Our contact builds floor-care products for a large appliance manufacturer, who sells them under its own name. They want a robot vacuum with a roller mop and a service dock, 200,000 sets a year. The manufacturer reopens the price every year and expects about 3% off, so the first set may cost at most 320 euros to make. They want few different parts to buy and stock.

The owner should hardly touch the set for weeks. The dock must charge the robot, empty its dust, refill its water, take back the dirty water, and wash the mop hot and dry it.

**Robot**
- Drives under furniture with 110 mm of clearance and between chair legs 400 mm apart.
- Gets over door thresholds of 35 mm.
- Vacuums with at least 25 kPa of suction at the blower.
- Leaves no more than 10 mm unmopped along a wall.
- Keeps the wet mop off carpet with 8 mm of pile.
- Carries 0.24 kg of water.
- Runs 2.9 hours on a charge in its quiet mode.

**Dock**
- Stands in a niche 470 mm wide, 490 mm deep and 560 mm high, closed up, with the robot parked in it.
- Holds at least 3.5 litres of clean water.
- Runs on 230 V through a standard IEC 60320 C14 inlet and draws at most 1,600 W.
- Any leak or overflow must stay away from mains parts. IEC 60335 applies.

Robot and dock together may weigh 19 kg, since one person carries the box upstairs. Expect hair, grit, detergent and daily use. Bins, tanks, brushes and mop must come out without tools.

Processes and suppliers are open.

**Design reasoning**

**What the brief loads onto the machine**

I budget 5.8 kg for the robot and 11.1 kg for the dock. With 0.24 kg of water the robot weighs 6.04 kg × 9.81 = 59 N, or 30 N on each side if the caster carries nothing. The hard cases are the threshold, the wall edge, water beside mains parts, and long running.

**1. A low body with a sensor that sinks**

The body is round, so it can turn in a corner. It is 350 mm across its bumper bead and 97.5 mm high. The lidar must see over the body, which puts its top at 120 mm. A fixed turret would miss the 110 mm limit, so the turret slides down 22.5 mm on two 4 mm rods. Two cameras see ahead while it is down.

**2. Thresholds: legs, not bigger wheels**

A 72 mm wheel has a radius of 36 mm and cannot roll up a 35 mm edge. Longer wheel travel was the alternative, but the 53.8 mm arm swinging 26° gives only 21 mm. So each side gets a 58 mm zinc lever with a 24 mm wheel at its tip. Upright, it reaches 58 + 12 − 31 = 39 mm below the tyre line. The small wheel has a freewheel that locks against rolling backward, so the swing carries the robot forward.

**3. Mopping to the wall**

The roller lies 78 mm behind the axle. Fixed inside the round body, its pile would end 42 mm short of the wall. The mop carriage therefore slides 40 mm to the right. Its end plate then leads the bumper, and the pile ends 6 mm behind the plate's outer face. The robot must keep walls on its right.

On carpet the carriage rises 14 mm and a guard turns under the roller. The guard's cheeks are the lowest point, 9.2 mm up.

**4. Dock: stacked, with spills led away from mains**

Tanks behind the bay would need 148 (ramp) + 225 (bay) + 150 (tank) = 523 mm of depth, against 490. So the dock is stacked: bay, then bag and detergent, then two tanks under a lid.

The basin's front rim is at 31.7 mm and its other rims at 32.7, so an overflow runs down the ramp. The mains module and the dryer stand behind a kerb whose top is at 34 mm, with their undersides at 35.5 mm. Two mains parts have to work with water: the washboard heater, sealed and earthed, lies in the basin, and the flow heater stands 14 mm above the floor of an upper valve tray. That tray drains by hose into the basin.

**5. Axes: need against supply**

- **Drive wheels:** the 6° ramp needs 59 × sin 6° × 0.036 / 2 = 0.11 N m each. A 12 W motor through 63:1 is rated at 0.5 N m at the wheel, peak 1.5. Two 685 bearings run on a 5 mm axle. At five times static load it sees 150 N × 10 mm / 12.3 mm³ = 122 MPa.
- **Legs:** 30 N × 55 mm = 1.6 N m each. The self-locking worm motors are rated at 2, peak 3.5.
- **Chassis lift:** 29.6 N at the wheel × 52 mm / 27 mm gives 57 N at the cam; × 3.5 mm that is 0.2 N m, equal to the rating before friction, which has to come out of the 0.45 peak. It raises the wheels' side about 13 mm.
- **Caster lift:** carries less than half of 59 N; the lead screw is rated at 30 N.
- **Main brushes:** one 12 W motor through 8:1 turns both at 1,200 rpm, rated 0.06 N m. Hair load is to be tested.
- **Brush lift:** about 5 N × 3.5 mm = 0.02 N m against 0.2.
- **Side brush swing:** its clutch slips at 0.12 × 40/16 = 0.3 N m, so a 6 N blow folds the arm. Spin is rated at 0.04 N m, and the arm's lift at 30 N.
- **Mop slide:** up to 17 N of floor drag against 25.
- **Mop lift:** about 18 N of weight and springs × 8.3 mm = 0.15 N m against 0.2.
- **Mop roller:** 0.4 N m at 100 rpm is 4.2 W, from an 8 W motor inside the roller. The fluffing roller and the guard have sealed motors.
- **Turret:** a few newtons against 20.

**6. Energy**

The pack holds 14.4 V × 6.4 Ah = 92 Wh. Over 2.9 hours that is 32 W on average. The 30 kPa blower alone takes 90 W at full power, so the long run holds only with it throttled.

In the dock, only one of the washboard heater (400 W), flow heater (1,200 W) and emptying blower (700 W) runs at a time. The worst sum is 1,200 + 80 (dryer) + 60 (20 V supply) = 1,340 W.

**7. Cost decides the repeats and the processes**

- Wheels and brushes share one motor, one pinion and one compound gear.
- One 298:1 gearmotor serves six axes, on five by its flange and on the brush lift by a foot.
- Both tanks, lids and handles are the same mouldings.
- The main brushes, fluffing roller, mop tube and guard are sawn from extrusions, with no mould for each length.

**Making**

- **Housings and covers:** injection moulded, with 1° of draft and 0.6° on deep walls. The robot's body is PC-ABS, its bin and water boxes are ABS, most of the cabinet is flame-retardant ABS and the tanks are PP. Plastic keeps the set inside its mass limit.
- **Dock base and washboard:** glass-filled PBT, for the heater's 100 °C.
- **Most gears, wheel hubs, mop slider, caster piston and side arm:** acetal. Wheel arms: glass-filled nylon.
- **Legs, caster tower, camera bracket, battery cover:** die-cast zinc. The last three also hold the nose down when the rear water boxes are full.
- **Cams, crank, metal pinions:** pressed and sintered, so every outline runs straight through its level.
- **Scraper, bumper spring, contacts:** stamped strip.
- **Flaps and motor cap:** cut from rubber sheet.
- **Bought:** motors, pumps, blowers, heaters, pack, sensors, bearings, valves, screws.

**Cables and hoses**

Leads to the mop and turret have loops for their travel. Water hoses are 3.5 mm in the robot and 5 mm in the dock. A 10 A fuse guards the battery line.

**Assembly**

1. Build the wheel, caster, brush, side brush, mop and turret modules.
2. Fit sensors, caster, wheels and brushes into the chassis from above.
3. Add cradle, blower and slider; hang the mop from below on its two rods.
4. Fit pumps, clean water box and boards, then bumper, cameras, turret and shell.
5. Add bin, top lid, dirty water box and battery.
6. Build the dock upward from its base: heater, hood, bag chamber, tank well, shells, tanks, lid.

**Service**

The bin lifts out and the dirty box pulls out rearward. The brush guard, the side brush and the mop's idle end snap off, and the roller slides off its shaft. Two screws free the battery.

**Check against the brief**

The two changes called for below "before release" are not yet in the model: its clean water box is still screwed on, and it has no catch tray under the dirty tank's coupling.

- Niche 470 × 490 × 560: met, 420 × 440 × 505 with the lid shut. To lift a tank out, the owner must first pull the dock forward. The mains connector has the remaining 50 mm behind, so the cord, which is not in the model yet, needs an angled one.
- 19 kg: budget 16.9 kg; to be tested on the scales.
- 110 mm clearance: met, 97.5 with the turret down.
- 400 mm gap: met, 350 with mop and side arm drawn in, or 367 over the soft bristles of the side brush.
- 35 mm threshold: not shown. The legs reach 39 mm, but the tyres droop 21 mm meanwhile and must fold up on the edge. Before that the bumper, 24 mm up, has to clear it with the caster's 12 mm and the wheels' 13 mm of lift, at about 36 mm. This path has to be worked out; grip and balance to be tested.
- 25 kPa: met at the blower, rated 30.
- 10 mm wall strip: 6 on the right side only, with the plate against the wall. Steering may add 4 at most, which is to be tested.
- 8 mm pile: met, 9.2 under the guard's cheeks.
- 0.24 kg water: open. With a flat floor the clean box would hold about 102 ml, and with the dirty box's 135 that is 3 ml short. So it has a sump 8.5 mm deep in the hollow of the chassis, which adds 11: 113 + 135 = 248 ml to the brim. Valves, lids and dip tube take up about 4 of these. But the dock drains the dirty box, so the robot sets out with 113 ml of clean water at most. The buyer has to say whether 0.24 kg means clean water; if so, the clean box must more than double.
- 2.9 hours: to be tested.
- 3.5 litres: met, 4.
- Weeks with little attention: one refill (113 ml) and one basinful (175 ml) a day empty the clean tank in 14 days. More washes shorten that; daily use is to be worked out and tested.
- Charging, emptying, refilling, draining, hot washing, drying: the dock has a device for each; to be tested.
- Hair, grit, detergent, daily use: to be tested, also for cracks round the screws in the mop's PC-ABS.
- 230 V, C14, 1,600 W: met, 1,340 W with the interlock working.
- IEC 60335: to be tested, above all at the heater in the basin.
- Leaks kept away from mains parts: missed at the dirty tank's coupling, which sits above the emptying blower; to be tested elsewhere. Before release, a catch tray under that coupling must lead any leak by hose into the basin. Only 3 mm are free between the coupling and the blower's muffler, so the tray's room has to be worked out.
- Tool-free removal: met for the bin, dirty water box, dock tanks, main brushes, side brush and mop; missed for the robot's clean water box, which is screwed on. A screw would need a tool at the side brush too, so two prongs of its shaft snap through the hub. Each bends 0.6 mm at about 12 N, and with slope and friction the brush comes off at 2 × 12 × 1.3 = 31 N. Before release the clean box must pull out rearward like the dirty one, which costs an opening in the shell, a notch in the chassis's rim for the sump, and a hose coupling that parts and joins as the box slides, since no hand reaches it under the shell.
- 320 euros, 3% less each year, few different parts: not costed or counted; the parts list has to be priced. Shared motors and gears, repeated tank parts and sawn extrusions serve it.

**Trade-offs I accept, and one still open**

- At 1.5 N m the last wheel pinion carries 55 N over 5 mm of engaged tooth, about 53 MPa. That is high for acetal, so this one stays open: the gear must be sintered or the current limit lowered, and life must be tested.
- Straight extruded brush fins strike the floor along their whole length at once, which may be noisy.
- The pumps dose by time, so a worn pump doses less.

design.py (build123d, millimetres) builds the pieces and their assembly, and ends with product, the parts list, where each made piece names the folder of its shop programs. Its other words: bodies: what moves as one, the first standing still; joins: how the copies of a body hold; joints: a tree, each at 0 in the pose drawn; stops: copies that meet at the end of a range; couples: gears, screws, belts and cables; followers: pushed along until they touch; springs: their two ends; cables: drawn only; order: each copy with the way it comes from, and how far; show: about six seconds of the product at work; bends: pressed aside as the other moves; yearly: how many are made in a year; spec: the ratings, loads, sizes and flows of such a product; drives: what moves each axis; tools: tool points with their payload. Part 1 of 6:

FILE: design.py
"""Robot vacuum with a roller mop, parked in its service dock."""

import functools
import math

from build123d import *


# ---- Moulding and fastening
DRAFT, DEEP = 1.0, 0.6  # degrees: usual, and on deep walls and holes
SMALL, MEDIUM, LARGE = 2.2, 2.9, 3.5  # thread-forming screws
PILOT = {SMALL: 1.75, MEDIUM: 2.3, LARGE: 2.8}
ZINC_PILOT = {SMALL: 2.0, MEDIUM: 2.6}
CLEAR = {SMALL: 2.6, MEDIUM: 3.4, LARGE: 4.1}
BOSS = {SMALL: 4.8, MEDIUM: 6.2, LARGE: 7.4}
TIGHT, SNUG, FREE, GLUED = 0.04, 0.09, 0.2, 0.08  # on the diameter: press fit, press fit in acetal and nylon, running fit, room for glue
TAPE, TAPE_GAP = 2, 1.4  # foam tape round a plug lid, and the gap that it fills
MAGNET_SEAT, PIN_SEAT = 6 + GLUED, 2.97
PIN_RUN = 0.5  # a bore that turns on a coiled pin, which springs up to 0.35 over its size outside its seat
LEAD_IN, GUIDE_SLOT = 0.4, 0.8  # the chamfer at a seat's mouth; the second bore of two guides is so much longer than wide
BARB = 0.7  # of the catches that a hand undoes

# ---- Dock: x across, y back from the cabinet's front, z up from the floor
DOCK_HALF, DOCK_DEPTH, DOCK_TOP, DOCK_WALL = 210, 292, 500, 3.5
SEAM_Y, POST_X, POST_R, BACK_R, SHELL_TOP = 143, 197, 9, 12, 496.5
BAY_TOP, STRIP_TOP, PANEL_Z, PANEL_TOP = 150, 163, 294, 505
PANEL_HALF, PANEL_PROUD, PANEL_BACK, PANEL_RIM, LINE_PITCH = 196.7, 6, 14, 5, 3
LID_FRONT, LID_UNDER, HINGE_Y, HINGE_Z, HINGE_X = 21, 496.8, 288, 494, 172
NOTCH_Y, NOTCH_Z = (21, 73), 489
RAMP_FRONT, RAMP_BACK, TILT = -148, 8, 6
TRACK_X, TRACK_PITCH = (90, 149), 12
PARK_Y, PARK_Z = 40, 21  # the wheels touch the ramp here
DECK_Z, BASE_HALF, BASE_BACK, BASE_FOOT = 25, 204.6, 286, 6.5
BASIN, BASIN_Z, BASIN_TOP = (-180, 140, 101, 163), 19.5, 32.7
WEIR_Z, WASHBOARD_Z = 31.7, (25.1, 27.3, 28.8)  # 175 ml up to the front rim, where the pile stands 2.7 deep and its tube still passes; underside, face and ribs
KERB_Y, KERB_TOP, MAINS_Z = (226, 228.6), 34, 42  # the mains units stand behind this kerb, and above it
PORT_X, RISER, HOSE_BORE = (-45, 25), (-10, 250), 28
HOOD_BACK, ROOF_Z = 225, 153
WELL_Y, WELL_HALF, WELL_FLOOR, FLANGE_Z = (26, 196), 193, 302, 490
TANK_X, TANK_Y, TANK_SIZE, TANK_HIGH, BAIL_Z = 94.5, 112, (184, 150), 174, 181  # 4 litres
VALVE_Y = 50  # behind the tank's middle
BULKHEAD_Y, BAG_ROOM, SOAP_ROOM = 10, (-157, 57, 166.5, 289), (88, 160, 166.5, 289)
BAG_BACK, SOAP_BACK, BAG_INLET_Z, EMPTIER = 148, 120, 255, (-100, 226)
SOAP_PORTS, MUFFLER, MUFFLER_SCREWS = [(108, 176), (140, 176)], (116, 280), [(-36, 182), (-36, 220)]
TRAY, TRAY_FLOOR = (-188, 188, 200, 265), 390
TRAY_DRAIN, COLLAR_TOP, FLOW_HEATER_Z = (-34, 222), 402, 410  # the heater's underside is 14 above the tray's floor, and above its collars
FLOW_HEATER, AIR_PUMP, VALVES = (-95, 232), (129, 232), [(22, 232), (58, 232)]
TRAY_SCREWS = [(s * 172, y) for s in (-1, 1) for y in (218, 247)]
RAMP_SCREWS = [(x, 20) for x in (-165, 165)]
DUCT_SCREWS = [(x, y) for x in (PORT_X[0] - 6, PORT_X[1] + 6) for y in (70, 180, 262)]
HOOD_SCREWS = [(s * 200.3, y) for s in (-1, 1) for y in (60, 190)]
FOOT_SCREWS = [(s * 195.5, y) for s in (-1, 1) for y in (34, 124)]
FOOT_SCREWS_BACK = [(x, 277) for x in (-150, -92, 92, 150)]
HEAD_SCREWS = [(s * 198.5, y) for s in (-1, 1) for y in (86, 130)]
HEAD_SCREWS_BACK = [(x, 274) for x in (-135, -50, 50, 135)]
COLUMNS = [(s * 178, y) for s in (-1, 1) for y in (46, 178)]
CHAMBER_SCREWS = [(x, 22) for x in (-185, 73, 185)]
FRAME_PROPS, FRAME_HOOKS = [(x, z) for x in (-100, 100) for z in (320, 400)], (-184, 72, 184)
RAIL_SCREWS = [(x, 17.5) for x in (-170, 0, 170)]
DOOR_MAGNETS = [(x, z) for x in (-180, 180) for z in (182, 276)]
DOCK_PUMPS = [(x, 165) for x in (82, 114, 146)]
BASIN_PORTS, HEATER_LEAD = [(x, 141) for x in (40, 50, 60, -62)], (69, 117)  # the robot's dirty water, wash water, drain and the tray's leaks
DECK_WAY, LEAK_WAY, HOOD_WAY = (41, 245), (-62, 240), ((26, 41), (52, 41))
DOCK_BOARD, SUPPLY, DRYER, INLET = (10, 190), (120, 256), (-120, 250), (130, 100)
BASIN_LEVEL, TANK_LEVELS, TANK_EYE = (-20, 29), [(60, 320), (-60, 460)], (-60, 330)  # x and z of the sensors: basin full, clean tank empty, dirty tank full, dirty tank in place

# ---- Robot: origin on the floor between the wheels, x to its left, y to its rear
BODY_R, BODY_TOP, SKIRT_Z, BEAD_Z = 174.3, 97.5, 24, 27.5
FLOOR_UNDER, FLOOR_Z, RIM_Z = 12, 14.5, 23.4
SHELL_UNDER, SHELL_Z, LID_Z, LID_R = 90, 92.3, 95, 165.5
BUMPER_IN, BUMPER_TRAVEL = 170.6, 3
EYE_Z, EYE_X, SURROUND, WINDOW, WINDOW_Y = 61.5, 32, (125, 42), (87, 25), -164.5
LAMP_Z, GROOVE_PITCH = 54.5, 2.4
SIDE_EYE_ANGLE, SIDE_EYE_Z, SIDE_EYE = -77, 51, (33, 39)
KEY_Y, KEYS = 157, [(-33, 0), (0, 19), (33, 0)]  # x and straight length of each key
WHEEL_D, WHEEL_FACE = 72, 106  # the arm's outer face; the track is 235
ARM_DIP, ARM_DROP, ARM_DEEP = 15, 26, 14
PINION_Z, FIRST_Z, SECOND_Z, RING_Z = 12, (48, 14), (42, 13), 68  # teeth, 63:1
MODULES = (0.5, 0.6, 0.8)
FIRST_AT = MODULES[0] * (PINION_Z + FIRST_Z[0]) / 2
SECOND_AT = FIRST_AT + MODULES[1] * (FIRST_Z[1] + SECOND_Z[0]) / 2
ARM_LONG = SECOND_AT + MODULES[2] * (RING_Z - SECOND_Z[1]) / 2
ARM_SCREWS = [(-11.5, 0), (ARM_LONG + 4, 7.5), (ARM_LONG + 4, -7.5)]
WHEEL_SPRING, MOP_SPRING = (7, 0.9), (7, 0.5)  # outside and wire
HORN_HALF, HORN_PEG, SPRING_X, SPRING_END = 4.5, 32, 97.5, 14
CAM_R, CAM_THROW, CAM_Z, CAM_FACE = 8, 3.5, 77, 113
CAM_HUB, CAM_FINGER = 2.5, (6.2, 1.5)  # reach and half width of the finger that finds the cam's two ends
CASE_X, CASE_PLATE, CASE_FOOT_Z = (107, 144), 141.5, 23
CASE_FEET = [(149.5, 22), (149.5, -40), (101, -77)]
LEG_Z, LEG_LONG, LEG_DIP, LEG_SWING, LEG_WHEEL_D, LEG_FACE = 31, 58, 11, 126, 24, 138.6
LEG_LUGS, LEG_CLUTCH, AXLE_SEAT, STEM_SEAT = 16, (3.6, 9.6), 7, 5  # the wheel's axle and the caster's stem stand so deep in their bosses
LEG_SCREWS = [(y, z) for y in (-9, 9) for z in (-8, 24)]
CASTER_Y, CASTER_TRAIL, CASTER_D, CASTER_LIFT, CASTER_SCREW_Y = -130, 7, 18, 12, -140
FORK_TOP, PISTON_TOP, TOWER_TOP = 24.3, 41.3, 48
TOWER_FEET = [(s * 24, -138) for s in (-1, 1)]
BRUSH_Y, BRUSH_Z, BRUSH_D, BRUSH_X, BRUSH_LIFT = (-16, 18), 15.8, 33.6, (-79.5, 65), 5  # the fins wipe 1 deep
IDLER_Z, HEX, GEAR_WALL, GEAR_LID, BRUSH_ROOF = 28, 5, 66, 79.5, 37
BRUSH_GUIDES, BRUSH_SLEEVE, BRUSH_CAM = [(-58, -44), (10, -44)], (20, 47), (-36.5, -51, 29.8)
BRUSH_WALLS, GUARD_CATCHES, CATCH_Z = (BRUSH_Y[0] - 19.6, BRUSH_Y[1] + 19.3), (-68, 20), (16, 20.6, 24)  # each loop: its window, and its tip
GEAR_LID_SCREWS = [(-56.5, 8.6), (26, 38.1), (-20.5, 38)]
NECK, CRADLE_Z = (-72, -10, -9, 11), 51.3
CHIMNEY, CHIMNEY_TOP, INTAKE, OUTLET = (-72, -46, -9, 11), 66.3, (-70, -44.5, -9.5, 11.5), (-35, -14, -7, 9)  # the bin's two ports over the neck
INTAKE_FLAP, OUTLET_FLAP, FLAP_THICK, AIR_VALVES = (-75, -42.6, -11.8, 13.8), (-42, -12, -8.5, 10.5), 1, [(s * 22.5, 62) for s in (-1, 1)]
CRADLE_SCREWS = [(-79, -53), (24, -52), (-50, 41.1), (50, 41.1)]
BIN, BIN_TOP, BLOWER_Y, BLOWER_Z, BLOWER_X = (-85, 19, -37, 36), 92, 0, 70.8, 22
BLOWER_SCREWS = [(52, BLOWER_Y + s * 24) for s in (-1, 1)]
SIDE_PIVOT, SIDE_ANGLE, SIDE_SWING, SIDE_LIFT = (-78, -130), 137, 44, 10
SIDE_Z, SIDE_MOTOR_AT, SPUR_Z, SIDE_IDLER_Z, SECTOR_Z, SWING_ANGLE = (24, 33, 35), 16, 16, 26, 40, -20
SIDE_STEP = MODULES[2] * (SPUR_Z + SIDE_IDLER_Z) / 2
SIDE_LONG = SIDE_MOTOR_AT + 2 * SIDE_STEP
SIDE_COVER_SCREWS = [(SIDE_LONG - 4.6, s * 9.7) for s in (-1, 1)]
SIDE_GUIDES, SIDE_SCREW, CARRIER_Z, SIDE_NUT_Z = [(-41, -146), (-57, -116.5)], (-41, -125), (35.5, 38), 33
TUFT_ANGLES, TUFT_REACH = (40, 160, 280), 78
MOP_Y, MOP_Z, MOP_D, MOP_X, MOP_SLIDE, MOP_LIFT = 78, 23, 46, (-133.5, 126.5), 40, 14
MOP_DROP, DRAG_RIBS = 1.5, (-62, 58)  # how far the springs can press the pile into the floor; ribs that bear on the tunnel
MOP_ENDS, MOP_FRONT, MOP_BACK, MOP_ROOF, MOP_MOTOR_X = (-137, 130), 45, 110, 58, 72
MOP_END_SCREWS, MOP_END_PEGS, MOP_CATCH, MOP_GATE = [(48.6, 38), (53, 51)], [(49.6, 38.5), (53, 51)], (-131, -126, 63.5, 68.5), (0, 68)
FLUFF_ANGLE, FLUFF_D, FLUFF_FACE = 52, 15, 99
GUARD_ARC, GUARD_R, GUARD_TURN, CHEEK_Z, GUARD_MOTOR_ANGLE, GUARD_FACE = (-40, 28), (24.5, 26.5), 78, 65, 100, 119.7
BLADE_Z, BLADE_SCREWS, NOZZLES, SPRAY_IN, PICKUP = 27, [(x, 49.8) for x in (-112, -6, 100)], 12, (66, 56), (122.5, 51)
HANGERS, HANGER_LONG = [(s * 45, 117) for s in (-1, 1)], 59
CRANK_AT, CRANK_R, CRANK_HALF, CRANK_REST = (6, 115.6, 59.7), 8.3, 69, 48  # it swings 69 each way from level, and is drawn 48 below it
TUNNEL_Y, TUNNEL_END, TUNNEL_TOP, SLIDER_Z = (43.5, 127), 135.5, 79.3, (79.3, 82)
SLIDE_MOTOR, RACK_POSTS, SLIDER_POST = (-25, 116), [(-62, 96), (-8, 96)], (6, 70)
LIDAR_Y, LIDAR_D, LIDAR_TOP, LIDAR_LIFT = -97, 67, 120, 22.5
LIDAR_PLATE, LIDAR_SILL, LIDAR_CAP, PILLAR_R = (87.7, 90), 100.5, (111, 117.5), 24
LIDAR_RODS, LIDAR_SCREW, LIDAR_MOTOR_Z, ROD_FOOT = [(s * 27, -126) for s in (-1, 1)], (40, -125), 57, 43.5
PACK_Y, PACK, BAY_HALF, PACK_Z = -87.5, (136, 37.5, 37.5), (75.5, 20), 16.5
PACK_SCREWS = [(s * 72.5, PACK_Y) for s in (-1, 1)]
PACK_PLUG, ANTENNA, BOX_LEVEL = (71, PACK_Y + 11), (0, -50), (-55, 143)
BOARD_Z, BOARD_BOX, BOARD_NOTCH = 58, (-76, 76, -110, -40), (67, 80, -82, -71)
BOARD_SCREWS = [(-71.5, -103), (71.5, -103), (-70, -45), (58, -45)]
MOP_BOARD_Z, MOP_BOARD_BOX, MOP_BOARD_SCREWS = 81.5, (64, 128, 28, 103), [(68, 50), (124, 50), (68, 99), (124, 99)]
KEY_BOARD_Z, KEY_BOARD_SCREWS = 86.3, [(s * 21, KEY_Y - 5) for s in (-1, 1)]
SHELL_TOWERS = [(s * x, y) for s in (-1, 1) for x, y in ((85.5, -81), (153, 36.5))]
SHELL_BOSSES = [(-120, 96), (108, 112)]
LID_MAGNETS = [(s * x, y) for s in (-1, 1) for x, y in ((70, -128), (88, 124))]
BUMPER_POSTS, LEAF_POST, LEAF_Z, LEAF_Y = [(-161, -27), (161, -27), (42, -151)], (0, -155.3), 28, -163.55
LEAF_THICK, LEAF_BEND, LEAF_WINGS = 0.76, 4.6, (50.8, 5.8, 11.8, 1)  # half span, lower and upper edge, corner; 1.5 N at rest
CAMERA_POSTS, CAMERA_Z, BRACKET_Y = [(s * 15, -145.2) for s in (-1, 1)], 51.5, -156
CLIFFS = [(58, -140, 20), (-58, -142, 160), (124, -89, 235), (-86, -99, 270), (-134.5, -78.5, 0), (77.5, 134.5, 180), (-77.5, 134.5, 0)]  # x, y and turn
BUMP_ANGLES, BUMP_R, BUMP_Z, BUMP_STROKE = (220, 320), 161.5, 82, 2.6  # the bumper's switches
SPEAKER, CARPET, LASER_POST, LASER_Z = (100, -103), (76, -124), (-151, -59), 35
DIRTY_X, CLEAN_X, CLEAN_R, BOX_Y, BOX_Z = (-76, -1), (0.5, 60), 170.3, 130.3, (24, 82, 84)
SUMP_R, SUMP_Z = 162.8, 15.5  # the clean box's sump hangs inside the chassis's rim
REFILL, DRAIN, BOX_VENT, GRIP_ANGLE = (14, 60, 169.8), (-42, 31.8, 168.3), (15, 142), 12.7  # the valves: x, z and the y of the mouth
BOX_EAR, CLEAN_PORT, DIRTY_PORT, BOX_RIBS, DETENT_Y = (65, 123), (46, 138), (-12, 138.5), (-50, -16, 14, 48), 150
PUMPS, PUMP_Z, CONTACT_ANGLE, CONTACT_R = [(69, 138.5, 90), (85, 138, 125)], 34, 34, 165.4
CAMERA_EARS = [(s * EYE_X + e * 9.7, EYE_Z) for s in (-1, 1) for e in (-1, 1)]
SENSOR_Z, HOSE_NOTCH, NOZZLE_Z = 18, (70.5, 102, 106, 131), 66
LEAD_HOLES, RING_LEAD = [(37, 113), (-32, 122)], (24.5, 60)  # in the slider; radius and angle in the turret
# Sockets on the boards: x, y and turn
MAIN_PLUGS = {
    **{name: (x, -45, 0) for name, x in (("right leg", -57.5), ("right wheel", -42), ("mop board", -26.5), ("brush", -11), ("left wheel", 20), ("left leg", 35.5), ("charge", 48.5))},
    **{name: (-71, y, 90) for name, y in (("cliff 4", -94), ("laser", -85.5), ("right bumper", -77), ("right drop", -68.5))},
    **{name: (x, -105, 0) for name, x in (("side brush", -61), ("swing", -48.5), ("side lift", -36), ("caster", 36), ("turret", 48.5), ("left camera", 61))},
    **{name: (x, -98, 0) for name, x in (("cliff 2", -62), ("right camera", -51.5), ("lamp", -41), ("lidar", 38), ("cliff 1", 48.5), ("carpet", 57), ("speaker", 64.8))},
    **{name: (x, -90.5, 0) for name, x in (("left bumper", 53), ("cliff 3", 61.5), ("left drop", 70))},
    **{"left cam": (60.5, -79, 90), "right cam": (-57, -65.5, 0), "brush lift": (-33.5, -77, 90), "cliff 5": (-45, -80, 0), "blower": (4.5, -46.3, 0), "battery": (70, -60.3, 90)},
}
MOP_PLUGS = {
    **{name: (x, 99.6, 180) for name, x in (("mop", 78), ("fluffer", 90.5), ("guard", 103), ("clean pump", 114))},
    **{name: (67.4, y, 270) for name, y in (("slide", 59.2), ("crank", 71.4), ("cliff 7", 81.7), ("right receiver", 38))},
    **{name: (124.6, y, 90) for name, y in (("box level", 38), ("cliff 6", 60), ("left receiver", 71), ("dirty pump", 81))},
    **{"main board": (85, 33.7, 0), "keys": (68.2, 90.8, 270)},
}
KEY_PLUGS = {"mop board": (11, KEY_Y - 6.8, 0)}
DOCK_PLUGS = {
    **{name: (x, 167, 0) for name, x in (("air pump", -20), ("valve 1", -8), ("valve 2", 4), ("fill pump", 16), ("dosing pump", 28), ("drain pump", 40))},
    **{name: (x, 212, 0) for name, x in (("relays", -17), ("beacon", -2), ("contacts", 14), ("supply", 38))},
    **{name: (x, 187, 0) for name, x in (("dirty tank", -29), ("dirty level", -20), ("basin level", -11), ("clean level", -2))},
}
EAR, FLAT_FROM = 10, 4  # a small gearmotor's screws, from its shaft; the end of the shaft's flat, on which each hub stops


def polar(r, angle, centre=(0, 0)):
    return centre[0] + r * math.cos(math.radians(angle)), centre[1] + r * math.sin(math.radians(angle))


def lean(depth, draft=DEEP):
    return depth * math.tan(math.radians(draft))


def ears(centre, angle, r=EAR):
    return [polar(r, angle + half, centre) for half in (0, 180)]


def ramp_z(y):
    return PARK_Z + lean(y - PARK_Y, TILT)


def mesh(phase, teeth, other, angle):
    """The turn of a gear with other teeth that lies toward angle from one with teeth, turned by phase."""
    return angle + 180 + 180 / other - (phase - angle) * teeth / other


# ---- Places that follow from the sizes
PIVOT = polar(ARM_LONG, 180 - ARM_DIP, (0, WHEEL_D / 2))
CAM_Y = PIVOT[0] - HORN_HALF - CAM_R + CAM_THROW
IDLER_STEP = MODULES[1] * IDLER_Z
IDLER_ANGLE = math.degrees(math.acos((BRUSH_Y[1] - BRUSH_Y[0] - IDLER_STEP) / 2 / IDLER_STEP))
BRUSH_AXES = [(y, BRUSH_Z) for y in BRUSH_Y]
IDLERS = [polar(IDLER_STEP, 180, BRUSH_AXES[0]), polar(IDLER_STEP, IDLER_ANGLE, BRUSH_AXES[0]), polar(IDLER_STEP, 180 - IDLER_ANGLE, BRUSH_AXES[1])]
STEP_UP = 110  # from the first idler to the compound gear
BRUSH_FIRST = polar(MODULES[1] * (IDLER_Z + FIRST_Z[1]) / 2, STEP_UP, IDLERS[0])
BRUSH_MOTOR = polar(FIRST_AT, 180, BRUSH_FIRST)
SIDE_HUB = polar(SIDE_LONG, SIDE_ANGLE, SIDE_PIVOT)
SWING_MOTOR = polar(MODULES[2] * (SPUR_Z + SECTOR_Z) / 2, SWING_ANGLE, SIDE_PIVOT)
MOP_AXIS = (MOP_Y, MOP_Z)
FLUFF_AXIS = polar((MOP_D + FLUFF_D) / 2 - 0.8, FLUFF_ANGLE, MOP_AXIS)
GUARD_MOTOR = polar(MODULES[2] * (SPUR_Z + CHEEK_Z) / 2, GUARD_MOTOR_ANGLE, MOP_AXIS)
RACK_LINE = SLIDE_MOTOR[1] - MODULES[2] * SPUR_Z / 2
PILLARS = [polar(PILLAR_R, 45 + 90 * k, (0, LIDAR_Y)) for k in range(4)]
CONTACTS = [polar(CONTACT_R, 90 + s * CONTACT_ANGLE) for s in (-1, 1)]
PUMP_POSTS = [polar(12, turn, (x, y)) for x, y, turn in PUMPS]
CLIFF_POSTS = [polar(9, turn, (x, y)) for x, y, turn in CLIFFS]
BUMP_POSTS = [ear for turn in BUMP_ANGLES for ear in ears(polar(BUMP_R, turn), turn + 90, 9.5)]
ROBOT = Location((0, PARK_Y, PARK_Z), (TILT, 0, 0))
DOCK_CONTACT_Z, DOCK_LEAF, LEAF_FREE = 30, 40, 5  # the leaf is bent 5 degrees further than it sits: it follows the robot for 2.6 and presses with 2.6 N
DOCK_CONTACTS = [tuple((ROBOT * Pos(*polar(CONTACT_R + 0.32, 90 + s * CONTACT_ANGLE), SKIRT_Z + 2)).position)[:2] for s in (-1, 1)]
VALVE_LONG, VALVE_SEAT = 7.6, 1.3  # a cartridge valve, and how far a nozzle enters its cone
PORT_D, PORT_FUNNEL, PORT_SEAT = 11, 3, 7  # the robot's valves: the funnel catches a spout 2.8 off its axis, and the bore seals on it over 2.8 of travel
SPOUTS = [(ROBOT * Pos(x, y - PORT_SEAT + 2, z)).position - Vector(0, 2, 0) for x, z, y in (REFILL, DRAIN)]
PANEL_BOX = (-PANEL_HALF, PANEL_HALF, PANEL_Z, PANEL_TOP)

# ---- Inside the robot
LIFT_EARS = ears((CAM_Y, CAM_Z), 0)
STOP_PEG = polar(HORN_HALF + 2, -ARM_DROP, polar(33, 90 - ARM_DROP, PIVOT))
SPRING_PEG, DROP_SENSOR = (SPRING_END, PIVOT[1] + HORN_PEG), (-35, 82.5)
WHEEL_BEARINGS, WHEEL_WIDE = (1.5, 12), (0.7, 1.5, 21.5)  # from the arm's face: hub, tyre, outside
GEAR_BOX, STUD = (-61, 30.5, 4.1, 42.6), 4.6
MOUTH, MOUTH_Z, LIP_Z = (BRUSH_X[0] - 0.7, GEAR_WALL - 0.8, BRUSH_Y[0] - 16.5, BRUSH_Y[1] + 16.3), 7.8, 2.5
FILTER_X, FILTER_TOP = (1.2, 12.7), 87.8
BRUSH_SHAFT = (-84.5, 57)
SIDE_EARS = ears((SIDE_MOTOR_AT, 0), 90)
SECTOR_PHASE, CLUTCH_D = SWING_ANGLE - SIDE_ANGLE, 8
SPRAY_BAR, SPRAY_TOP = (-131, 118, 53, 59.2), 56
GUTTER, CAP_D, CAP_LEAD = (-132, 125.8, MOP_FRONT + 2.36, 55.8), 27, (0, 7)  # its rear lip stands 0.8 deep in the pile
GUARD_EARS, FLUFF_EARS = ears(GUARD_MOTOR, GUARD_MOTOR_ANGLE + 90), ears(FLUFF_AXIS, FLUFF_ANGLE + 90)
MOP_TUBE = (38, 35)
FLUFF_X, FLUFF_SHAFT = (-132, 81), (-137.5, 88)
GUARD_X = (-135.5, 128.5)
BLADE = (-131, 119, 47.6, 57)  # its edge stands 1.6 deep in the pile
SCANNER_SCREWS = ears((0, LIDAR_Y), 0, 12)
KEY_BOARD_BOX = (-38, 38, KEY_Y - 11, KEY_Y + 4)
DOCK_BOARD_BOX = (DOCK_BOARD[0] - 46, DOCK_BOARD[0] + 46, DOCK_BOARD[1] - 28, DOCK_BOARD[1] + 28)
DOCK_BOARD_SCREWS = [(DOCK_BOARD[0] + u * 42, DOCK_BOARD[1] + v * 24) for u in (-1, 1) for v in (-1, 1)]

# ---- Inside the dock
INLET_CUT, HOSE_GRIP = (27.5, 20), 1  # the panel opening of IEC 60320 C14; what hose and bag are stretched by
INLET_SCREWS, INLET_FLANGE = ears(INLET, 0, 20), 8.5  # the flange lies so far behind the face
NECK_BORE, NECK_RING_Z = 14, 17.6  # where the heater passes through the basin
CHOCK_Y, CHOCK_X, RAIL_X = 27.45, (109, 114.5, 120, 125.5), 128.4
HEATER_SCREWS = [(x, 117) for x in (-112, 112)]
SUPPLY_SCREWS, DRYER_SCREWS = ears(SUPPLY, 0, 62), ears(DRYER, 0, 46)
HOOD_PLUGS = [((tip.X, tip.Z), 10) for tip in SPOUTS] + [((0, 126), 12)]  # refill spout, drain spout, beacon
PUMP_SCREWS = [ear for pump in DOCK_PUMPS for ear in ears(pump, 90, 19)]
EMPTIER_SCREWS = [polar(58, a, EMPTIER) for a in (45, 135, 225, 315)]
FLOW_HEATER_SCREWS = ears(FLOW_HEATER, 0, 72)
TRAY_UNIT_SCREWS = ears(AIR_PUMP, 0, 42) + [ear for valve in VALVES for ear in ears(valve, 90, 19)]
TRAY_HOLES = [(x, 216) for x in (-4, 82)]
SOAP_BOX, SOAP_Z = (SOAP_ROOM[0] + 3, SOAP_ROOM[1] - 3, BULKHEAD_Y + 2, SOAP_BACK - 2), (SOAP_ROOM[2] + 1.5, 280)
SOAP_MIDDLE, SOAP_MOUTH = (SOAP_ROOM[0] + SOAP_ROOM[1]) / 2, 117.4
HINGE_POSTS = [(s * HINGE_X, HINGE_Y) for s in (-1, 1)]
TANK_PORTS = [(s * TANK_X, TANK_Y + VALVE_Y) for s in (-1, 1)]
POST_HALF, KNUCKLE_WIDE, HINGE_PIN, PANEL_GATE = 12, 10, (2.5, 45), (0, 400)
BAIL_HALF = TANK_SIZE[0] / 2 - 3.1
HINGE_PLAY = (0.3, 1.7)  # one post locates the lid, and the other takes up the scatter of the two mouldings
KNUCKLES = [x + s * (POST_HALF + play + KNUCKLE_WIDE / 2) for (x, _), play in zip(HINGE_POSTS, HINGE_PLAY) for s in (-1, 1)]

# ---- Sketches and features. Along "z" a sketch is (x, y), along "x" it is (y, z), along "y" it is (x, z)
PLANES = {"z": (Plane.XY, 1), "x": (Plane.YZ, 1), "y": (Plane.XZ, -1)}


def poly(*corners, r=0):
    clockwise = sum(a[0] * b[1] - a[1] * b[0] for a, b in zip(corners, corners[1:] + corners[:1])) < 0
    with BuildSketch(mode=Mode.PRIVATE) as sketch:
        Polygon(*(corners[::-1] if clockwise else corners), align=None)
        if r:
            fillet(sketch.vertices(), r)
    return sketch.face()


def rect(u0, u1, v0, v1, r=0):
    return poly((u0, v0), (u1, v0), (u1, v1), (u0, v1), r=r)


def oblong(centre, wide, high, r=0):
    return rect(centre[0] - wide / 2, centre[0] + wide / 2, centre[1] - high / 2, centre[1] + high / 2, r)


def grown(box, by, r=0):
    return rect(box[0] - by, box[1] + by, box[2] - by, box[3] + by, r)


def disc(centre, d):
    return Face(Wire.make_circle(d / 2, Plane((*centre, 0))))


def discs(centres, d):
    return [disc(centre, d) for centre in centres]


def slot(a, b, d):
    with BuildSketch(mode=Mode.PRIVATE) as sketch:
        SlotCenterPoint(((a[0] + b[0]) / 2, (a[1] + b[1]) / 2), b, d)
    return sketch.face()


def merged(*faces, less=(), within=None, r=0):
    with BuildSketch(mode=Mode.PRIVATE) as sketch:
        for face in faces:
            add(face)
        for face in less:
            add(face, mode=Mode.SUBTRACT)
        if within:
            add(within, mode=Mode.INTERSECT)
        if r:
            fillet(sketch.vertices(), r)
    return sketch.face()


def d_shape(d, across):
    """A shaft with a flat toward +v."""
    return merged(disc((0, 0), d), within=rect(-d, d, -d, across - d / 2))


def hexagon(across):
    return poly(*(polar(across / math.sqrt(3), 60 * k) for k in range(6)))


def wedge(r, a0, a1):
    return poly((0, 0), *(polar(2 * r, a0 + (a1 - a0) * k / 4) for k in range(5)))


def gear(module, teeth, thin=0.1, tip=1.0, root=1.25):
    """Involute teeth of 20 degrees, the first on +u. thin: backlash, in modules."""
    pitch, outer, inner = module * teeth / 2, module * (teeth / 2 + tip), module * (teeth / 2 - root)
    base = pitch * math.cos(math.radians(20))
    roll = lambda r: math.tan(math.acos(base / r)) - math.acos(base / r)
    half = lambda r: math.degrees((math.pi / 2 - thin) / teeth + roll(pitch) - roll(max(r, base)))
    foot, edges = max(base, inner) if base > inner + 0.05 else inner, []
    flank = (foot, (foot + outer) / 2, outer)
    for k in range(teeth):
        at = lambda r, side, n=k: polar(r, 360 * n / teeth + side * half(r))
        edges += [Edge.make_three_point_arc(*(at(r, side) for r in flank)) for side in (-1, 1)]
        edges += [Edge.make_line(at(outer, -1), at(outer, 1)), Edge.make_line(at(inner, 1), at(inner, -1, k + 1))]
        if foot > inner:
            edges += [Edge.make_line(at(inner, side), at(foot, side)) for side in (-1, 1)]
    face = Face(Wire(edges))
    return face if face.normal_at().Z > 0 else -face


def prism(outline, start, end, draft=DRAFT, axis="z"):
    """The outline lies at start, and draws in by the draft toward end."""
    plane, way = PLANES[axis]
    face, run = plane.offset(way * start) * outline, plane.z_dir * way * (end - start)
    if not draft:
        return Solid.extrude(face, run)
    if len(face.edges()) == 1:
        r = face.edge().radius
        return Solid.make_cone(r, r - lean(run.length, draft), run.length, Plane(face.edge().arc_center, z_dir=run))
    solid = Solid.extrude_taper(outline, (0, 0, run.length), draft)
    return plane.offset(way * start) * (solid if way * (end - start) > 0 else solid.mirror(Plane.XY))


def pad(outlines, start, end, draft=DRAFT, axis="z", mode=Mode.ADD):
    add([prism(face, start, end, draft, axis) for face in (outlines if isinstance(outlines, list) else [outlines])], mode=mode)


def pocket(outlines, mouth, floor, draft=DRAFT, axis="z"):
    pad(outlines, mouth, floor, draft, axis, Mode.SUBTRACT)


def holes(centres, d, mouth, floor, draft=DEEP, axis="z"):
    pocket(discs(centres, d), mouth, floor, draft, axis)


def guide_bores(centres, d, mouth, far, land=2.9):
    """Drafted from the mouth down to a straight land at the far end."""
    knee = far - math.copysign(land, far - mouth)
    holes(centres, d + 2 * lean(abs(knee - mouth)), mouth, knee)
    holes(centres, d, knee, far, 0)


def guide_pair(centres, d, mouth, far, land=2.9):
    """Two guide bores. The second is a slot along the line between them, so that their pitch may stray."""
    guide_bores(centres[:1], d, mouth, far, land)
    (x0, y0), (x1, y1) = centres
    ends, knee = ears((x1, y1), math.degrees(math.atan2(y1 - y0, x1 - x0)), GUIDE_SLOT / 2), far - math.copysign(land, far - mouth)
    pocket(slot(*ends, d + 2 * lean(abs(knee - mouth))), mouth, knee, DEEP)
    pocket(slot(*ends, d), knee, far, 0)


def lead_in(centres, d, mouth, way, axis="z"):
    """A chamfer at the mouth of a bore that runs that way from it."""
    holes(centres, d + 2 * LEAD_IN, mouth, mouth + way * (LEAD_IN + 0.1), 45, axis)


def d_bore(mouth, far, play=GLUED):
    """For a small gearmotor's shaft of 3 with its flat."""
    pocket(d_shape(3 + play, 2.5 + play), mouth, far, 0)
    lead_in([(0, 0)], 3 + play, mouth, math.copysign(1, far - mouth))


def bosses(centres, screw, root, top, deep=None, axis="z", pilot=PILOT):
    """Screw bosses, with pilot holes down to the root unless deep is given."""
    pad(discs(centres, BOSS[screw] + 2 * lean(abs(top - root))), root, top, DEEP, axis)
    holes(centres, pilot[screw], top, top - math.copysign(deep or abs(top - root), top - root), axis=axis)


def towers(centres, screw, d, back, top, wall=1.8, solid=9):
    """Tall bosses, cored out from the back of the wall that they stand on."""
    way = math.copysign(1, top - back)
    pad(discs(centres, d), back + way * 1.5, top, DEEP)
    holes(centres, d - 2 * wall, back - way * 0.5, top - way * solid)
    holes(centres, PILOT[screw], top, top - way * (solid + 1))


def lathe(*profile, arc=(0, 360), at=(0, 0), mode=Mode.ADD):
    """Revolves (r, z) points about an upright axis."""
    section = Plane((*at, 0), x_dir=(*polar(1, arc[0]), 0), z_dir=(*polar(1, arc[0] - 90), 0)) * poly(*profile)
    revolve(section, Axis((*at, 0), (0, 0, 1)), arc[1] - arc[0], mode=mode)


def tab(u0, u1, v0, v1, root, screw_at, r=0):
    """The root of a drafted tab that is v0 to v1 thick at its screw."""
    return grown((u0, u1, v0, v1), lean(abs(screw_at - root)), r)


def ring(outer, bore, start, end, axis="z", centre=(0, 0)):
    pad(merged(disc(centre, outer), less=[disc(centre, bore)]), start, end, 0, axis)


# ======== Robot: body


def make_chassis():
    with BuildPart() as part:
        lathe((0, FLOOR_UNDER), (163, FLOOR_UNDER), (172.5, 21), (172.55, RIM_Z), (170.1, RIM_Z), (170, 22), (162, FLOOR_Z), (0, FLOOR_Z))
        # Mop tunnel, open to the right
        tunnel = prism(rect(-180, TUNNEL_END + 2.5, TUNNEL_Y[0] - 2.5, TUNNEL_Y[1] + 2.5), FLOOR_UNDER + 1, TUNNEL_TOP, DEEP)
        with BuildPart(mode=Mode.PRIVATE) as inside:
            lathe((0, 13), (162.5, 13), (170.6, 21), (170, TUNNEL_TOP), (0, TUNNEL_TOP))
        add(tunnel & inside.part)
        bosses(CRADLE_SCREWS[2:], MEDIUM, FLOOR_Z, CRADLE_Z - 2.3, 25)
        pocket(rect(-190, TUNNEL_END, *TUNNEL_Y), FLOOR_UNDER, TUNNEL_TOP - 2.3, DEEP)
        pocket([rect(x - 4.8, x + 4.8, 36, 45) for x, _ in CRADLE_SCREWS[2:]], TUNNEL_TOP, CRADLE_Z - 2.3, DEEP)
        pocket(rect(-92, 54, 104, 124.5, 2), TUNNEL_TOP, TUNNEL_TOP - 3)  # for the hangers
        pocket(merged(grown(HOSE_NOTCH, 0), rect(PUMPS[0][0] - 3, PUMPS[1][0], TUNNEL_Y[1] - 1.4, HOSE_NOTCH[3])), TUNNEL_TOP, NOZZLE_Z - 4)  # for hoses and leads
        for centres, screw, top in ((RACK_POSTS, MEDIUM, SLIDER_Z[1] + 0.3), ([SLIDER_POST], MEDIUM, SLIDER_Z[1] + 0.3), (MOP_BOARD_SCREWS, SMALL, MOP_BOARD_Z), ([BOX_EAR], SMALL, BOX_Z[1])):
            bosses(centres, screw, TUNNEL_TOP, top, 7)
        bosses(SHELL_BOSSES, MEDIUM, TUNNEL_TOP, SHELL_UNDER)
        # Battery bay, open below
        bay = (-BAY_HALF[0], BAY_HALF[0], PACK_Y - BAY_HALF[1], PACK_Y + BAY_HALF[1])
        pad(grown(bay, 2.3, 5), FLOOR_Z, 56.5, DEEP)
        pocket(grown(bay, 0, 3), FLOOR_UNDER, 54.3, DEEP)
        towers(PACK_SCREWS, SMALL, 7.4, 56.5, PACK_Z)
        bosses(BOARD_SCREWS[:2], SMALL, 56.5, BOARD_Z, 5)
        pocket(oblong(PACK_PLUG, 6, 9, 1.5), 56.5, 54, 0)  # for the plug that the pack slides onto
        # Wheel wells, the walls beside them, and the brush opening
        for s in (-1, 1):
            pad(rect(s * 85.8, s * 87.8, -44, TUNNEL_Y[0] - 1), FLOOR_Z, 28, DEEP)
            pad(rect(s * 86.6, s * 89.6, -57, -49.5), FLOOR_Z, 56, DEEP)  # keeps the arm in its eye
            pocket(merged(rect(s * 89.7, s * 141.3, -70.5, 38.3, 2), rect(s * 87.9, s * 100, -44, 38.3)), FLOOR_UNDER, FLOOR_Z, 0)
            bosses([(s * x, y) for x, y in CASE_FEET], MEDIUM, FLOOR_Z, CASE_FOOT_Z)
        pocket(merged(rect(-85.7, 85.7, -37.2, 37.7), rect(64, 85.7, -63, -30), *(rect(x - 6, x + 6, -42.5, 40.2, 1.5) for x in GUARD_CATCHES)), FLOOR_UNDER, FLOOR_Z, 0)
        bosses(BRUSH_GUIDES, MEDIUM, FLOOR_Z, BRUSH_SLEEVE[0], 7)
        bosses(ears((BRUSH_CAM[0] + 10, BRUSH_CAM[1]), 90), SMALL, FLOOR_Z, BRUSH_CAM[2] - 5)
        towers(CRADLE_SCREWS[:2], MEDIUM, 8.6, FLOOR_UNDER, CRADLE_Z - 2.3)
        x, y = SHELL_TOWERS[1]
        pad(rect(x - 4.8, x + 4.8, y + 1, TUNNEL_Y[0] - 1.2), FLOOR_Z, TUNNEL_TOP, DEEP)  # ties this tower to the tunnel
        towers(SHELL_TOWERS, MEDIUM, 11, FLOOR_UNDER, SHELL_UNDER)
        # Caster, side brush and turret
        holes([(0, CASTER_Y)], 36, FLOOR_UNDER, FLOOR_Z)
        bosses(TOWER_FEET, MEDIUM, FLOOR_Z, 22, 8)
        pocket(slot(SIDE_HUB, polar(SIDE_LONG + 2, SIDE_ANGLE + SIDE_SWING, SIDE_PIVOT), 36), FLOOR_UNDER - 1, SKIRT_Z)
        pad(Pos(*SIDE_PIVOT) * Rot(0, 0, SIDE_ANGLE) * rect(34.7, 37.3, -18.5, -13.45), FLOOR_Z, SIDE_Z[2] + SIDE_LIFT, DEEP)  # the side arm folds against this, and finds its zero there
        bosses(SIDE_GUIDES, MEDIUM, FLOOR_Z, CARRIER_Z[0])
        pad(disc(SIDE_SCREW, 8.4), FLOOR_Z, SIDE_NUT_Z, DEEP)
        holes([SIDE_SCREW], 3.8, SIDE_NUT_Z, FLOOR_Z)
        holes([SIDE_SCREW], 4, SIDE_NUT_Z, SIDE_NUT_Z - 4, 0)
        pad(discs(LIDAR_RODS, 9), FLOOR_Z, ROD_FOOT, DEEP)
        holes(LIDAR_RODS, 5, FLOOR_UNDER, ROD_FOOT - 12)
        holes(LIDAR_RODS, 4 - TIGHT, ROD_FOOT, ROD_FOOT - 10, 0)
        lead_in(LIDAR_RODS, 4 - TIGHT, ROD_FOOT, -1)
        towers(ears(LIDAR_SCREW, 90), SMALL, 7.4, FLOOR_UNDER, LIDAR_MOTOR_Z - 1)
        # Bumper guides, sensors, speaker, water boxes, pumps and contacts
        with BuildPart(mode=Mode.PRIVATE) as posts:
            pad(discs(BUMPER_POSTS, 6.4), FLOOR_Z - 0.5, SKIRT_Z + 2.8, DEEP)
            pad([rect(x - 4.6, x + 4.6, y - 1, y + 1) for x, y in BUMPER_POSTS], FLOOR_Z - 0.5, SKIRT_Z, DEEP)
            for centres, screw, top in ((PUMP_POSTS, SMALL, PUMP_Z), (CONTACTS, SMALL, SKIRT_Z), ([LASER_POST], MEDIUM, LASER_Z)):
                pad(discs(centres, BOSS[screw] + 2 * lean(top - FLOOR_Z)), FLOOR_Z - 0.5, top, DEEP)
            lathe((0, 13), (162.5, 13), (171, 21.2), (171, 40), (0, 40), mode=Mode.INTERSECT)
        add(posts.part)
        holes(BUMPER_POSTS, PILOT[MEDIUM], SKIRT_Z + 2.8, 17)
        bosses([LEAF_POST], MEDIUM, FLOOR_Z, LEAF_Z)
        holes([LASER_POST], PILOT[MEDIUM], LASER_Z, LASER_Z - 18)
        bosses(CLIFF_POSTS + ears(CARPET, 150, 12) + ears(SPEAKER, 135, 15), SMALL, FLOOR_Z, SENSOR_Z, 7)
        holes([(x, y) for x, y, _ in CLIFFS], 6, FLOOR_UNDER, FLOOR_Z)
        holes([CARPET], 14, FLOOR_UNDER, FLOOR_Z)
        holes([SPEAKER] + [polar(7, 60 * k, SPEAKER) for k in range(6)], 3, FLOOR_UNDER, FLOOR_Z)
        for ribs, top in ((BOX_RIBS[:2], BOX_Z[0]), (BOX_RIBS[2:], SUMP_Z)):
            pad([rect(x - 1.2, x + 1.2, TUNNEL_Y[1] + 1, 154) for x in ribs], FLOOR_Z - 0.5, top)
        pad(discs([(x, DETENT_Y) for x in BOX_RIBS[:2]], 1.9), BOX_Z[0], BOX_Z[0] + 0.4, 30)  # the dirty box clicks over these
        holes(PUMP_POSTS, PILOT[SMALL], PUMP_Z, PUMP_Z - 15)
        holes(CONTACTS, PILOT[SMALL], SKIRT_Z, SKIRT_Z - 6.5)
    return part.part


def make_battery_cover():  # zinc, like caster tower and camera bracket: they keep the nose down when the water boxes are full
    with BuildPart() as part:
        pad(oblong((0, PACK_Y), 2 * BAY_HALF[0] - 0.8, 2 * BAY_HALF[1] - 0.8, 3), PACK_Z, PACK_Z - 2)
        pad([oblong((0, PACK_Y + s * 12), 126, 1.4) for s in (-1, 1)], PACK_Z - 2, FLOOR_UNDER)
        holes(PACK_SCREWS, CLEAR[SMALL], PACK_Z - 2, PACK_Z)
    return part.part


def body_r(z):
    """The radius of bumper and skirt at height z."""
    return BODY_R - lean(z - SKIRT_Z)


def shell_windows():
    """Exhaust slots, refill port and dock receivers in the skirt."""
    faces = [slot((x, 52), (x, 76), 3) for x in range(64, 95, 6)] + [disc(REFILL[:2], PORT_D + 1)] + discs([(-104, 60), (104, 60)], 8 + GLUED)
    return [prism(face, 200, 128, 0, "y") for face in faces]


def make_top_shell():
    with BuildPart() as part:
        pad(disc((0, 0), 335), SHELL_UNDER, SHELL_Z)
        top, inner = body_r(BODY_TOP), BODY_R - 2.4
        lathe((BODY_R, SKIRT_Z), (top, BODY_TOP - 1), (top - 1, BODY_TOP), (LID_R + 0.7, BODY_TOP), (LID_R + 0.6, SHELL_UNDER), (168.4, SHELL_UNDER), (168.5, 95.2), (top - 2.4, 95.2), (inner, SKIRT_Z), arc=(1.4, 178.6))
        lathe((161, SHELL_Z), (161.1, LID_Z), (162.5, LID_Z), (162.6, SHELL_Z), arc=(108, 432))  # the lid's seat
        # Notches for the mop, the dirty water box and the contacts
        pocket(poly((MOP_FRONT - 2, 20), (MOP_BACK + 2, 20), (MOP_BACK + 1, 77), (MOP_FRONT - 1, 77)), -180, -120, 0, "x")
        pocket(poly((DIRTY_X[0] - 1.5, 20), (DIRTY_X[1] + 1.5, 20), (DIRTY_X[1] + 0.5, 85), (DIRTY_X[0] - 0.5, 85)), 130, 180, 0, "y")
        add(Rot(0, 0, GRIP_ANGLE) * prism(poly((-18.5, 80), (18.5, 80), (18, 93), (-18, 93)), 169, 180, 0, "y"), mode=Mode.SUBTRACT)  # for a fingertip
        for s in (-1, 1):
            add(Rot(0, 0, s * CONTACT_ANGLE) * prism(poly((-6, 20), (6, 20), (5.6, 39), (-5.6, 39)), 168, 180, 0, "y"), mode=Mode.SUBTRACT)
        add(shell_windows(), mode=Mode.SUBTRACT)
        pad(discs(LID_MAGNETS, 9.4), SHELL_Z, LID_Z - 2)
        holes(LID_MAGNETS, MAGNET_SEAT, LID_Z - 2, LID_Z - 4, 0)
        bosses(KEY_BOARD_SCREWS, SMALL, SHELL_UNDER, KEY_BOARD_Z + 1.6, 5)
        bosses(BUMP_POSTS, SMALL, SHELL_UNDER, BUMP_Z)
        pocket([disc((0, LIDAR_Y), LIDAR_D + 2), grown(BIN, 0.8, 5)], SHELL_Z, SHELL_UNDER)
        holes(SHELL_TOWERS + SHELL_BOSSES, CLEAR[MEDIUM], SHELL_Z, SHELL_UNDER)
        holes(LIDAR_RODS, 4 + FREE, SHELL_UNDER, SHELL_Z)
        pocket(keys(3), SHELL_Z, SHELL_UNDER)  # the keys hang over these on their web
        holes([DIRTY_PORT], 4 + GLUED, SHELL_Z, SHELL_UNDER, 0)
    return part.part


def keys(more):
    return [slot((x - long / 2, KEY_Y), (x + long / 2, KEY_Y), 6 + more) if long else disc((x, KEY_Y), 6 + more) for x, long in KEYS]


def make_top_lid():
    with BuildPart() as part:
        lathe((0, LID_Z), (LID_R, LID_Z), (LID_R - 0.05, BODY_TOP - 0.6), (LID_R - 0.6, BODY_TOP), (0, BODY_TOP))
        hole = LIDAR_D / 2 + 1
        lathe((0, LID_Z), (hole, LID_Z), (hole + 0.05, LID_Z + 1), (hole + 1.5, BODY_TOP), (0, BODY_TOP), at=(0, LIDAR_Y), mode=Mode.SUBTRACT)
        pocket(keys(0.8), BODY_TOP, LID_Z)
        pad(discs(LID_MAGNETS, 9.4), LID_Z, LID_Z - 2)
        holes(LID_MAGNETS, MAGNET_SEAT, LID_Z - 2, LID_Z, 0)
    return part.part


def make_keypad():
    with BuildPart() as part:
        pad(oblong((0, KEY_Y - 1), 84, 5, 2), SHELL_Z, SHELL_Z + 1, 0)
        pad(keys(0), SHELL_Z, BODY_TOP)
        pad(discs([(x, KEY_Y) for x, _ in KEYS], 4), SHELL_Z, KEY_BOARD_Z + 3.9, 0)
    return part.part


def bumper_openings():
    """The rebate and opening for the camera surround, and the side sensor's opening."""
    with BuildPart(mode=Mode.PRIVATE) as front:
        pad(oblong((0, EYE_Z), SURROUND[0] + 0.8, SURROUND[1] + 0.8, 7), -180, -150, DEEP, "y")
        holes([(0, 0)], 2 * (body_r(EYE_Z) - 1.5), 0, 100, 0)
        pad(oblong((0, EYE_Z), 102, 40, 7), -180, -158, DEEP, "y")
    side = prism(oblong((polar(BODY_R, SIDE_EYE_ANGLE - 90)[1] - 1, SIDE_EYE_Z), SIDE_EYE[0] + 1, SIDE_EYE[1] + 1, 8), -180, -158, 3, "x")
    return front.part, side


def make_bumper():
    with BuildPart() as part:
        top, bead, half = body_r(BODY_TOP), BODY_R + 0.8, (180, 360)
        lathe((BUMPER_IN, SKIRT_Z), (bead, SKIRT_Z), (bead - 0.05, BEAD_Z - 0.8), (body_r(BEAD_Z), BEAD_Z), (top, BODY_TOP - 0.6), (top - 0.6, BODY_TOP), (BUMPER_IN + lean(BODY_TOP - SKIRT_Z), BODY_TOP), arc=half)
        pocket(poly((0, SKIRT_Z), (1, SKIRT_Z), (1, BODY_TOP), (-lean(BODY_TOP - SKIRT_Z), BODY_TOP)), -180, 180, 0, "x")  # draft on the ends
        # The notch that the side brush swings through, and the bead round it
        with BuildPart(mode=Mode.PRIVATE) as rim:
            lathe((172, SKIRT_Z), (bead, SKIRT_Z), (bead - 0.3, 45), (172, 45), arc=half)
            add(Rot(0, 0, -45) * prism(poly((-49, 10), (49, 10), (36.5, 42.5), (-36.5, 42.5), r=6), -190, -150, 0, "y"), mode=Mode.INTERSECT)
        add(rim.part)
        add(Rot(0, 0, -45) * prism(poly((-46, 10), (46, 10), (34.5, 40), (-34.5, 40), r=4), -190, -150, 0, "y"), mode=Mode.SUBTRACT)
        # Guide tabs with slots
        for x, y in BUMPER_POSTS:
            out = rect(x - math.copysign(6.3, x), math.copysign(180, x), y - 10, y + 6.5, 2) if abs(x) > 100 else rect(x - 6.5, x + 6.5, -180, y + 6.5, 2)
            pad(merged(out, within=disc((0, 0), 2 * BUMPER_IN + 2)), SKIRT_Z, SKIRT_Z + 2.5, 0)
            pocket(slot((x, y + 0.1), (x, y - BUMPER_TRAVEL + 0.1), 6.4), SKIRT_Z + 2.5, SKIRT_Z, 0)
        add(list(bumper_openings()), mode=Mode.SUBTRACT)
    return part.part


def make_camera_surround():
    with BuildPart() as part:
        face_r, centre = body_r(EYE_Z), (0, EYE_Z)
        funnel = lambda more: [Plane.XZ.offset(-y) * oblong(centre, w + more, h + more, r + more / 2) for y, w, h, r in ((-175, 98, 36.5, 6), (WINDOW_Y, *WINDOW, 4))]
        pad(oblong(centre, *SURROUND, 6.6), -175, -155, 0, "y")
        holes([(0, 0)], 2 * (face_r - 1.45), 0, 100, 0)
        loft(funnel(3))
        pad(disc((0, 0), 2 * face_r), 0, 100, 0, mode=Mode.INTERSECT)
        loft(funnel(0), mode=Mode.SUBTRACT)
        # The fine ribs at each side
        for s in (-1, 1):
            with BuildPart(mode=Mode.PRIVATE) as grooves:
                for z in (EYE_Z + GROOVE_PITCH * k for k in range(-7, 8)):
                    lathe((face_r - 0.45, z), (face_r + 0.3, z - 0.9), (face_r + 0.3, z + 0.9), arc=(270 + s * 18.6 - 4, 270 + s * 18.6 + 4))
                pad(rect(s * 50.2, s * 60.5, 0, 100), -170, -160, DRAFT, "y", Mode.INTERSECT)
            add(grooves.part, mode=Mode.SUBTRACT)
    return part.part


def make_camera_window():
    with BuildPart() as part:
        eyes = [(s * EYE_X, EYE_Z) for s in (-1, 1)]
        pad(oblong((0, EYE_Z), WINDOW[0] + 4, WINDOW[1] + 4, 6), WINDOW_Y + 2.4, WINDOW_Y, DRAFT, "y")
        pocket(discs(eyes, 21), WINDOW_Y, WINDOW_Y + 1.3, 68, "y")  # dished round each lens
        holes(eyes, 13.6, WINDOW_Y, WINDOW_Y + 2.4, axis="y")
        holes([(0, EYE_Z)], 5.4, WINDOW_Y, WINDOW_Y + 2.4, axis="y")
        pocket(slot((-11.5, LAMP_Z), (11.5, LAMP_Z), 4), WINDOW_Y, WINDOW_Y + 2.4, DRAFT, "y")
    return part.part


def make_side_window():
    """Faces -y as drawn."""
    with BuildPart() as part:
        centre = (0, SIDE_EYE_Z)
        pad(oblong(centre, SIDE_EYE[0] + 10, SIDE_EYE[1] + 7, 9), -175, -160, 0, "y")
        lathe((0, SKIRT_Z), (BUMPER_IN - 0.03, SKIRT_Z), (BUMPER_IN - 0.03 + lean(60), SKIRT_Z + 60), (0, SKIRT_Z + 60), mode=Mode.INTERSECT)
        pad(oblong((3, SIDE_EYE_Z), 20, 33, 5), -169.5, -172.2, 5, "y")
        holes([(0, 0)], 2 * (BUMPER_IN - 1.5), 0, 100, 0)
        pocket(oblong((3, SIDE_EYE_Z), 15, 28, 3), -172.2, -170.8, 5, "y")
    return part.part

def make_bumper_spring():
    """A stainless leaf that stands on its foot."""
    with BuildPart() as part:
        t, y = LEAF_THICK, LEAF_Y - LEAF_POST[1]
        pad(rect(-LEAF_WINGS[0], *LEAF_WINGS), y, y + t, 0, "y")
        pad(bent_angle(y, 4.5, 6.5, t, LEAF_BEND), -5, 5, 0, "x")
        holes([(0, 0)], CLEAR[MEDIUM], 0, t, 0)
    return part.part


def bent_angle(face, foot, high, t, r):
    """The section of a strip that lies on v = 0 from u = foot, and turns up with its outside at u = face."""
    corner = (face + r + t, r + t)
    knee = merged(disc(corner, 2 * (r + t)), less=[disc(corner, 2 * r)], within=rect(face, corner[0], 0, corner[1]))
    return merged(knee, rect(corner[0], foot, 0, t), rect(face, face + t, corner[1], high))


def contact(high):
    with BuildPart() as part:
        pad(bent_angle(-9.3, 4, high, 0.46, 1.5), -5, 5, 0, "x")
        holes([(0, 0)], CLEAR[SMALL], 0, 0.46, 0)
    return part.part


def make_charging_contact():
    return contact(14)


def make_dock_contact():
    return contact(DOCK_LEAF)


def make_camera_bracket():
    with BuildPart() as part:
        back = BRACKET_Y + 4
        pad(rect(-46, 46, 48, 72, 3), back, BRACKET_Y, DRAFT, "y")
        pad([tab(x - 4, x + 4, CAMERA_Z, CAMERA_Z + 2.5, back, y) for x, y in CAMERA_POSTS], back, -141, DEEP, "y")
        holes([(s * EYE_X, EYE_Z) for s in (-1, 1)], 13.3, back, BRACKET_Y, axis="y")
        holes(CAMERA_EARS, ZINC_PILOT[SMALL], back, BRACKET_Y, axis="y")
        holes([(0, EYE_Z)], 6 + GLUED, BRACKET_Y, back, 0, "y")  # the lamp's stem
        holes(CAMERA_POSTS, CLEAR[MEDIUM], CAMERA_Z - 1, CAMERA_Z + 4, 0)
    return part.part
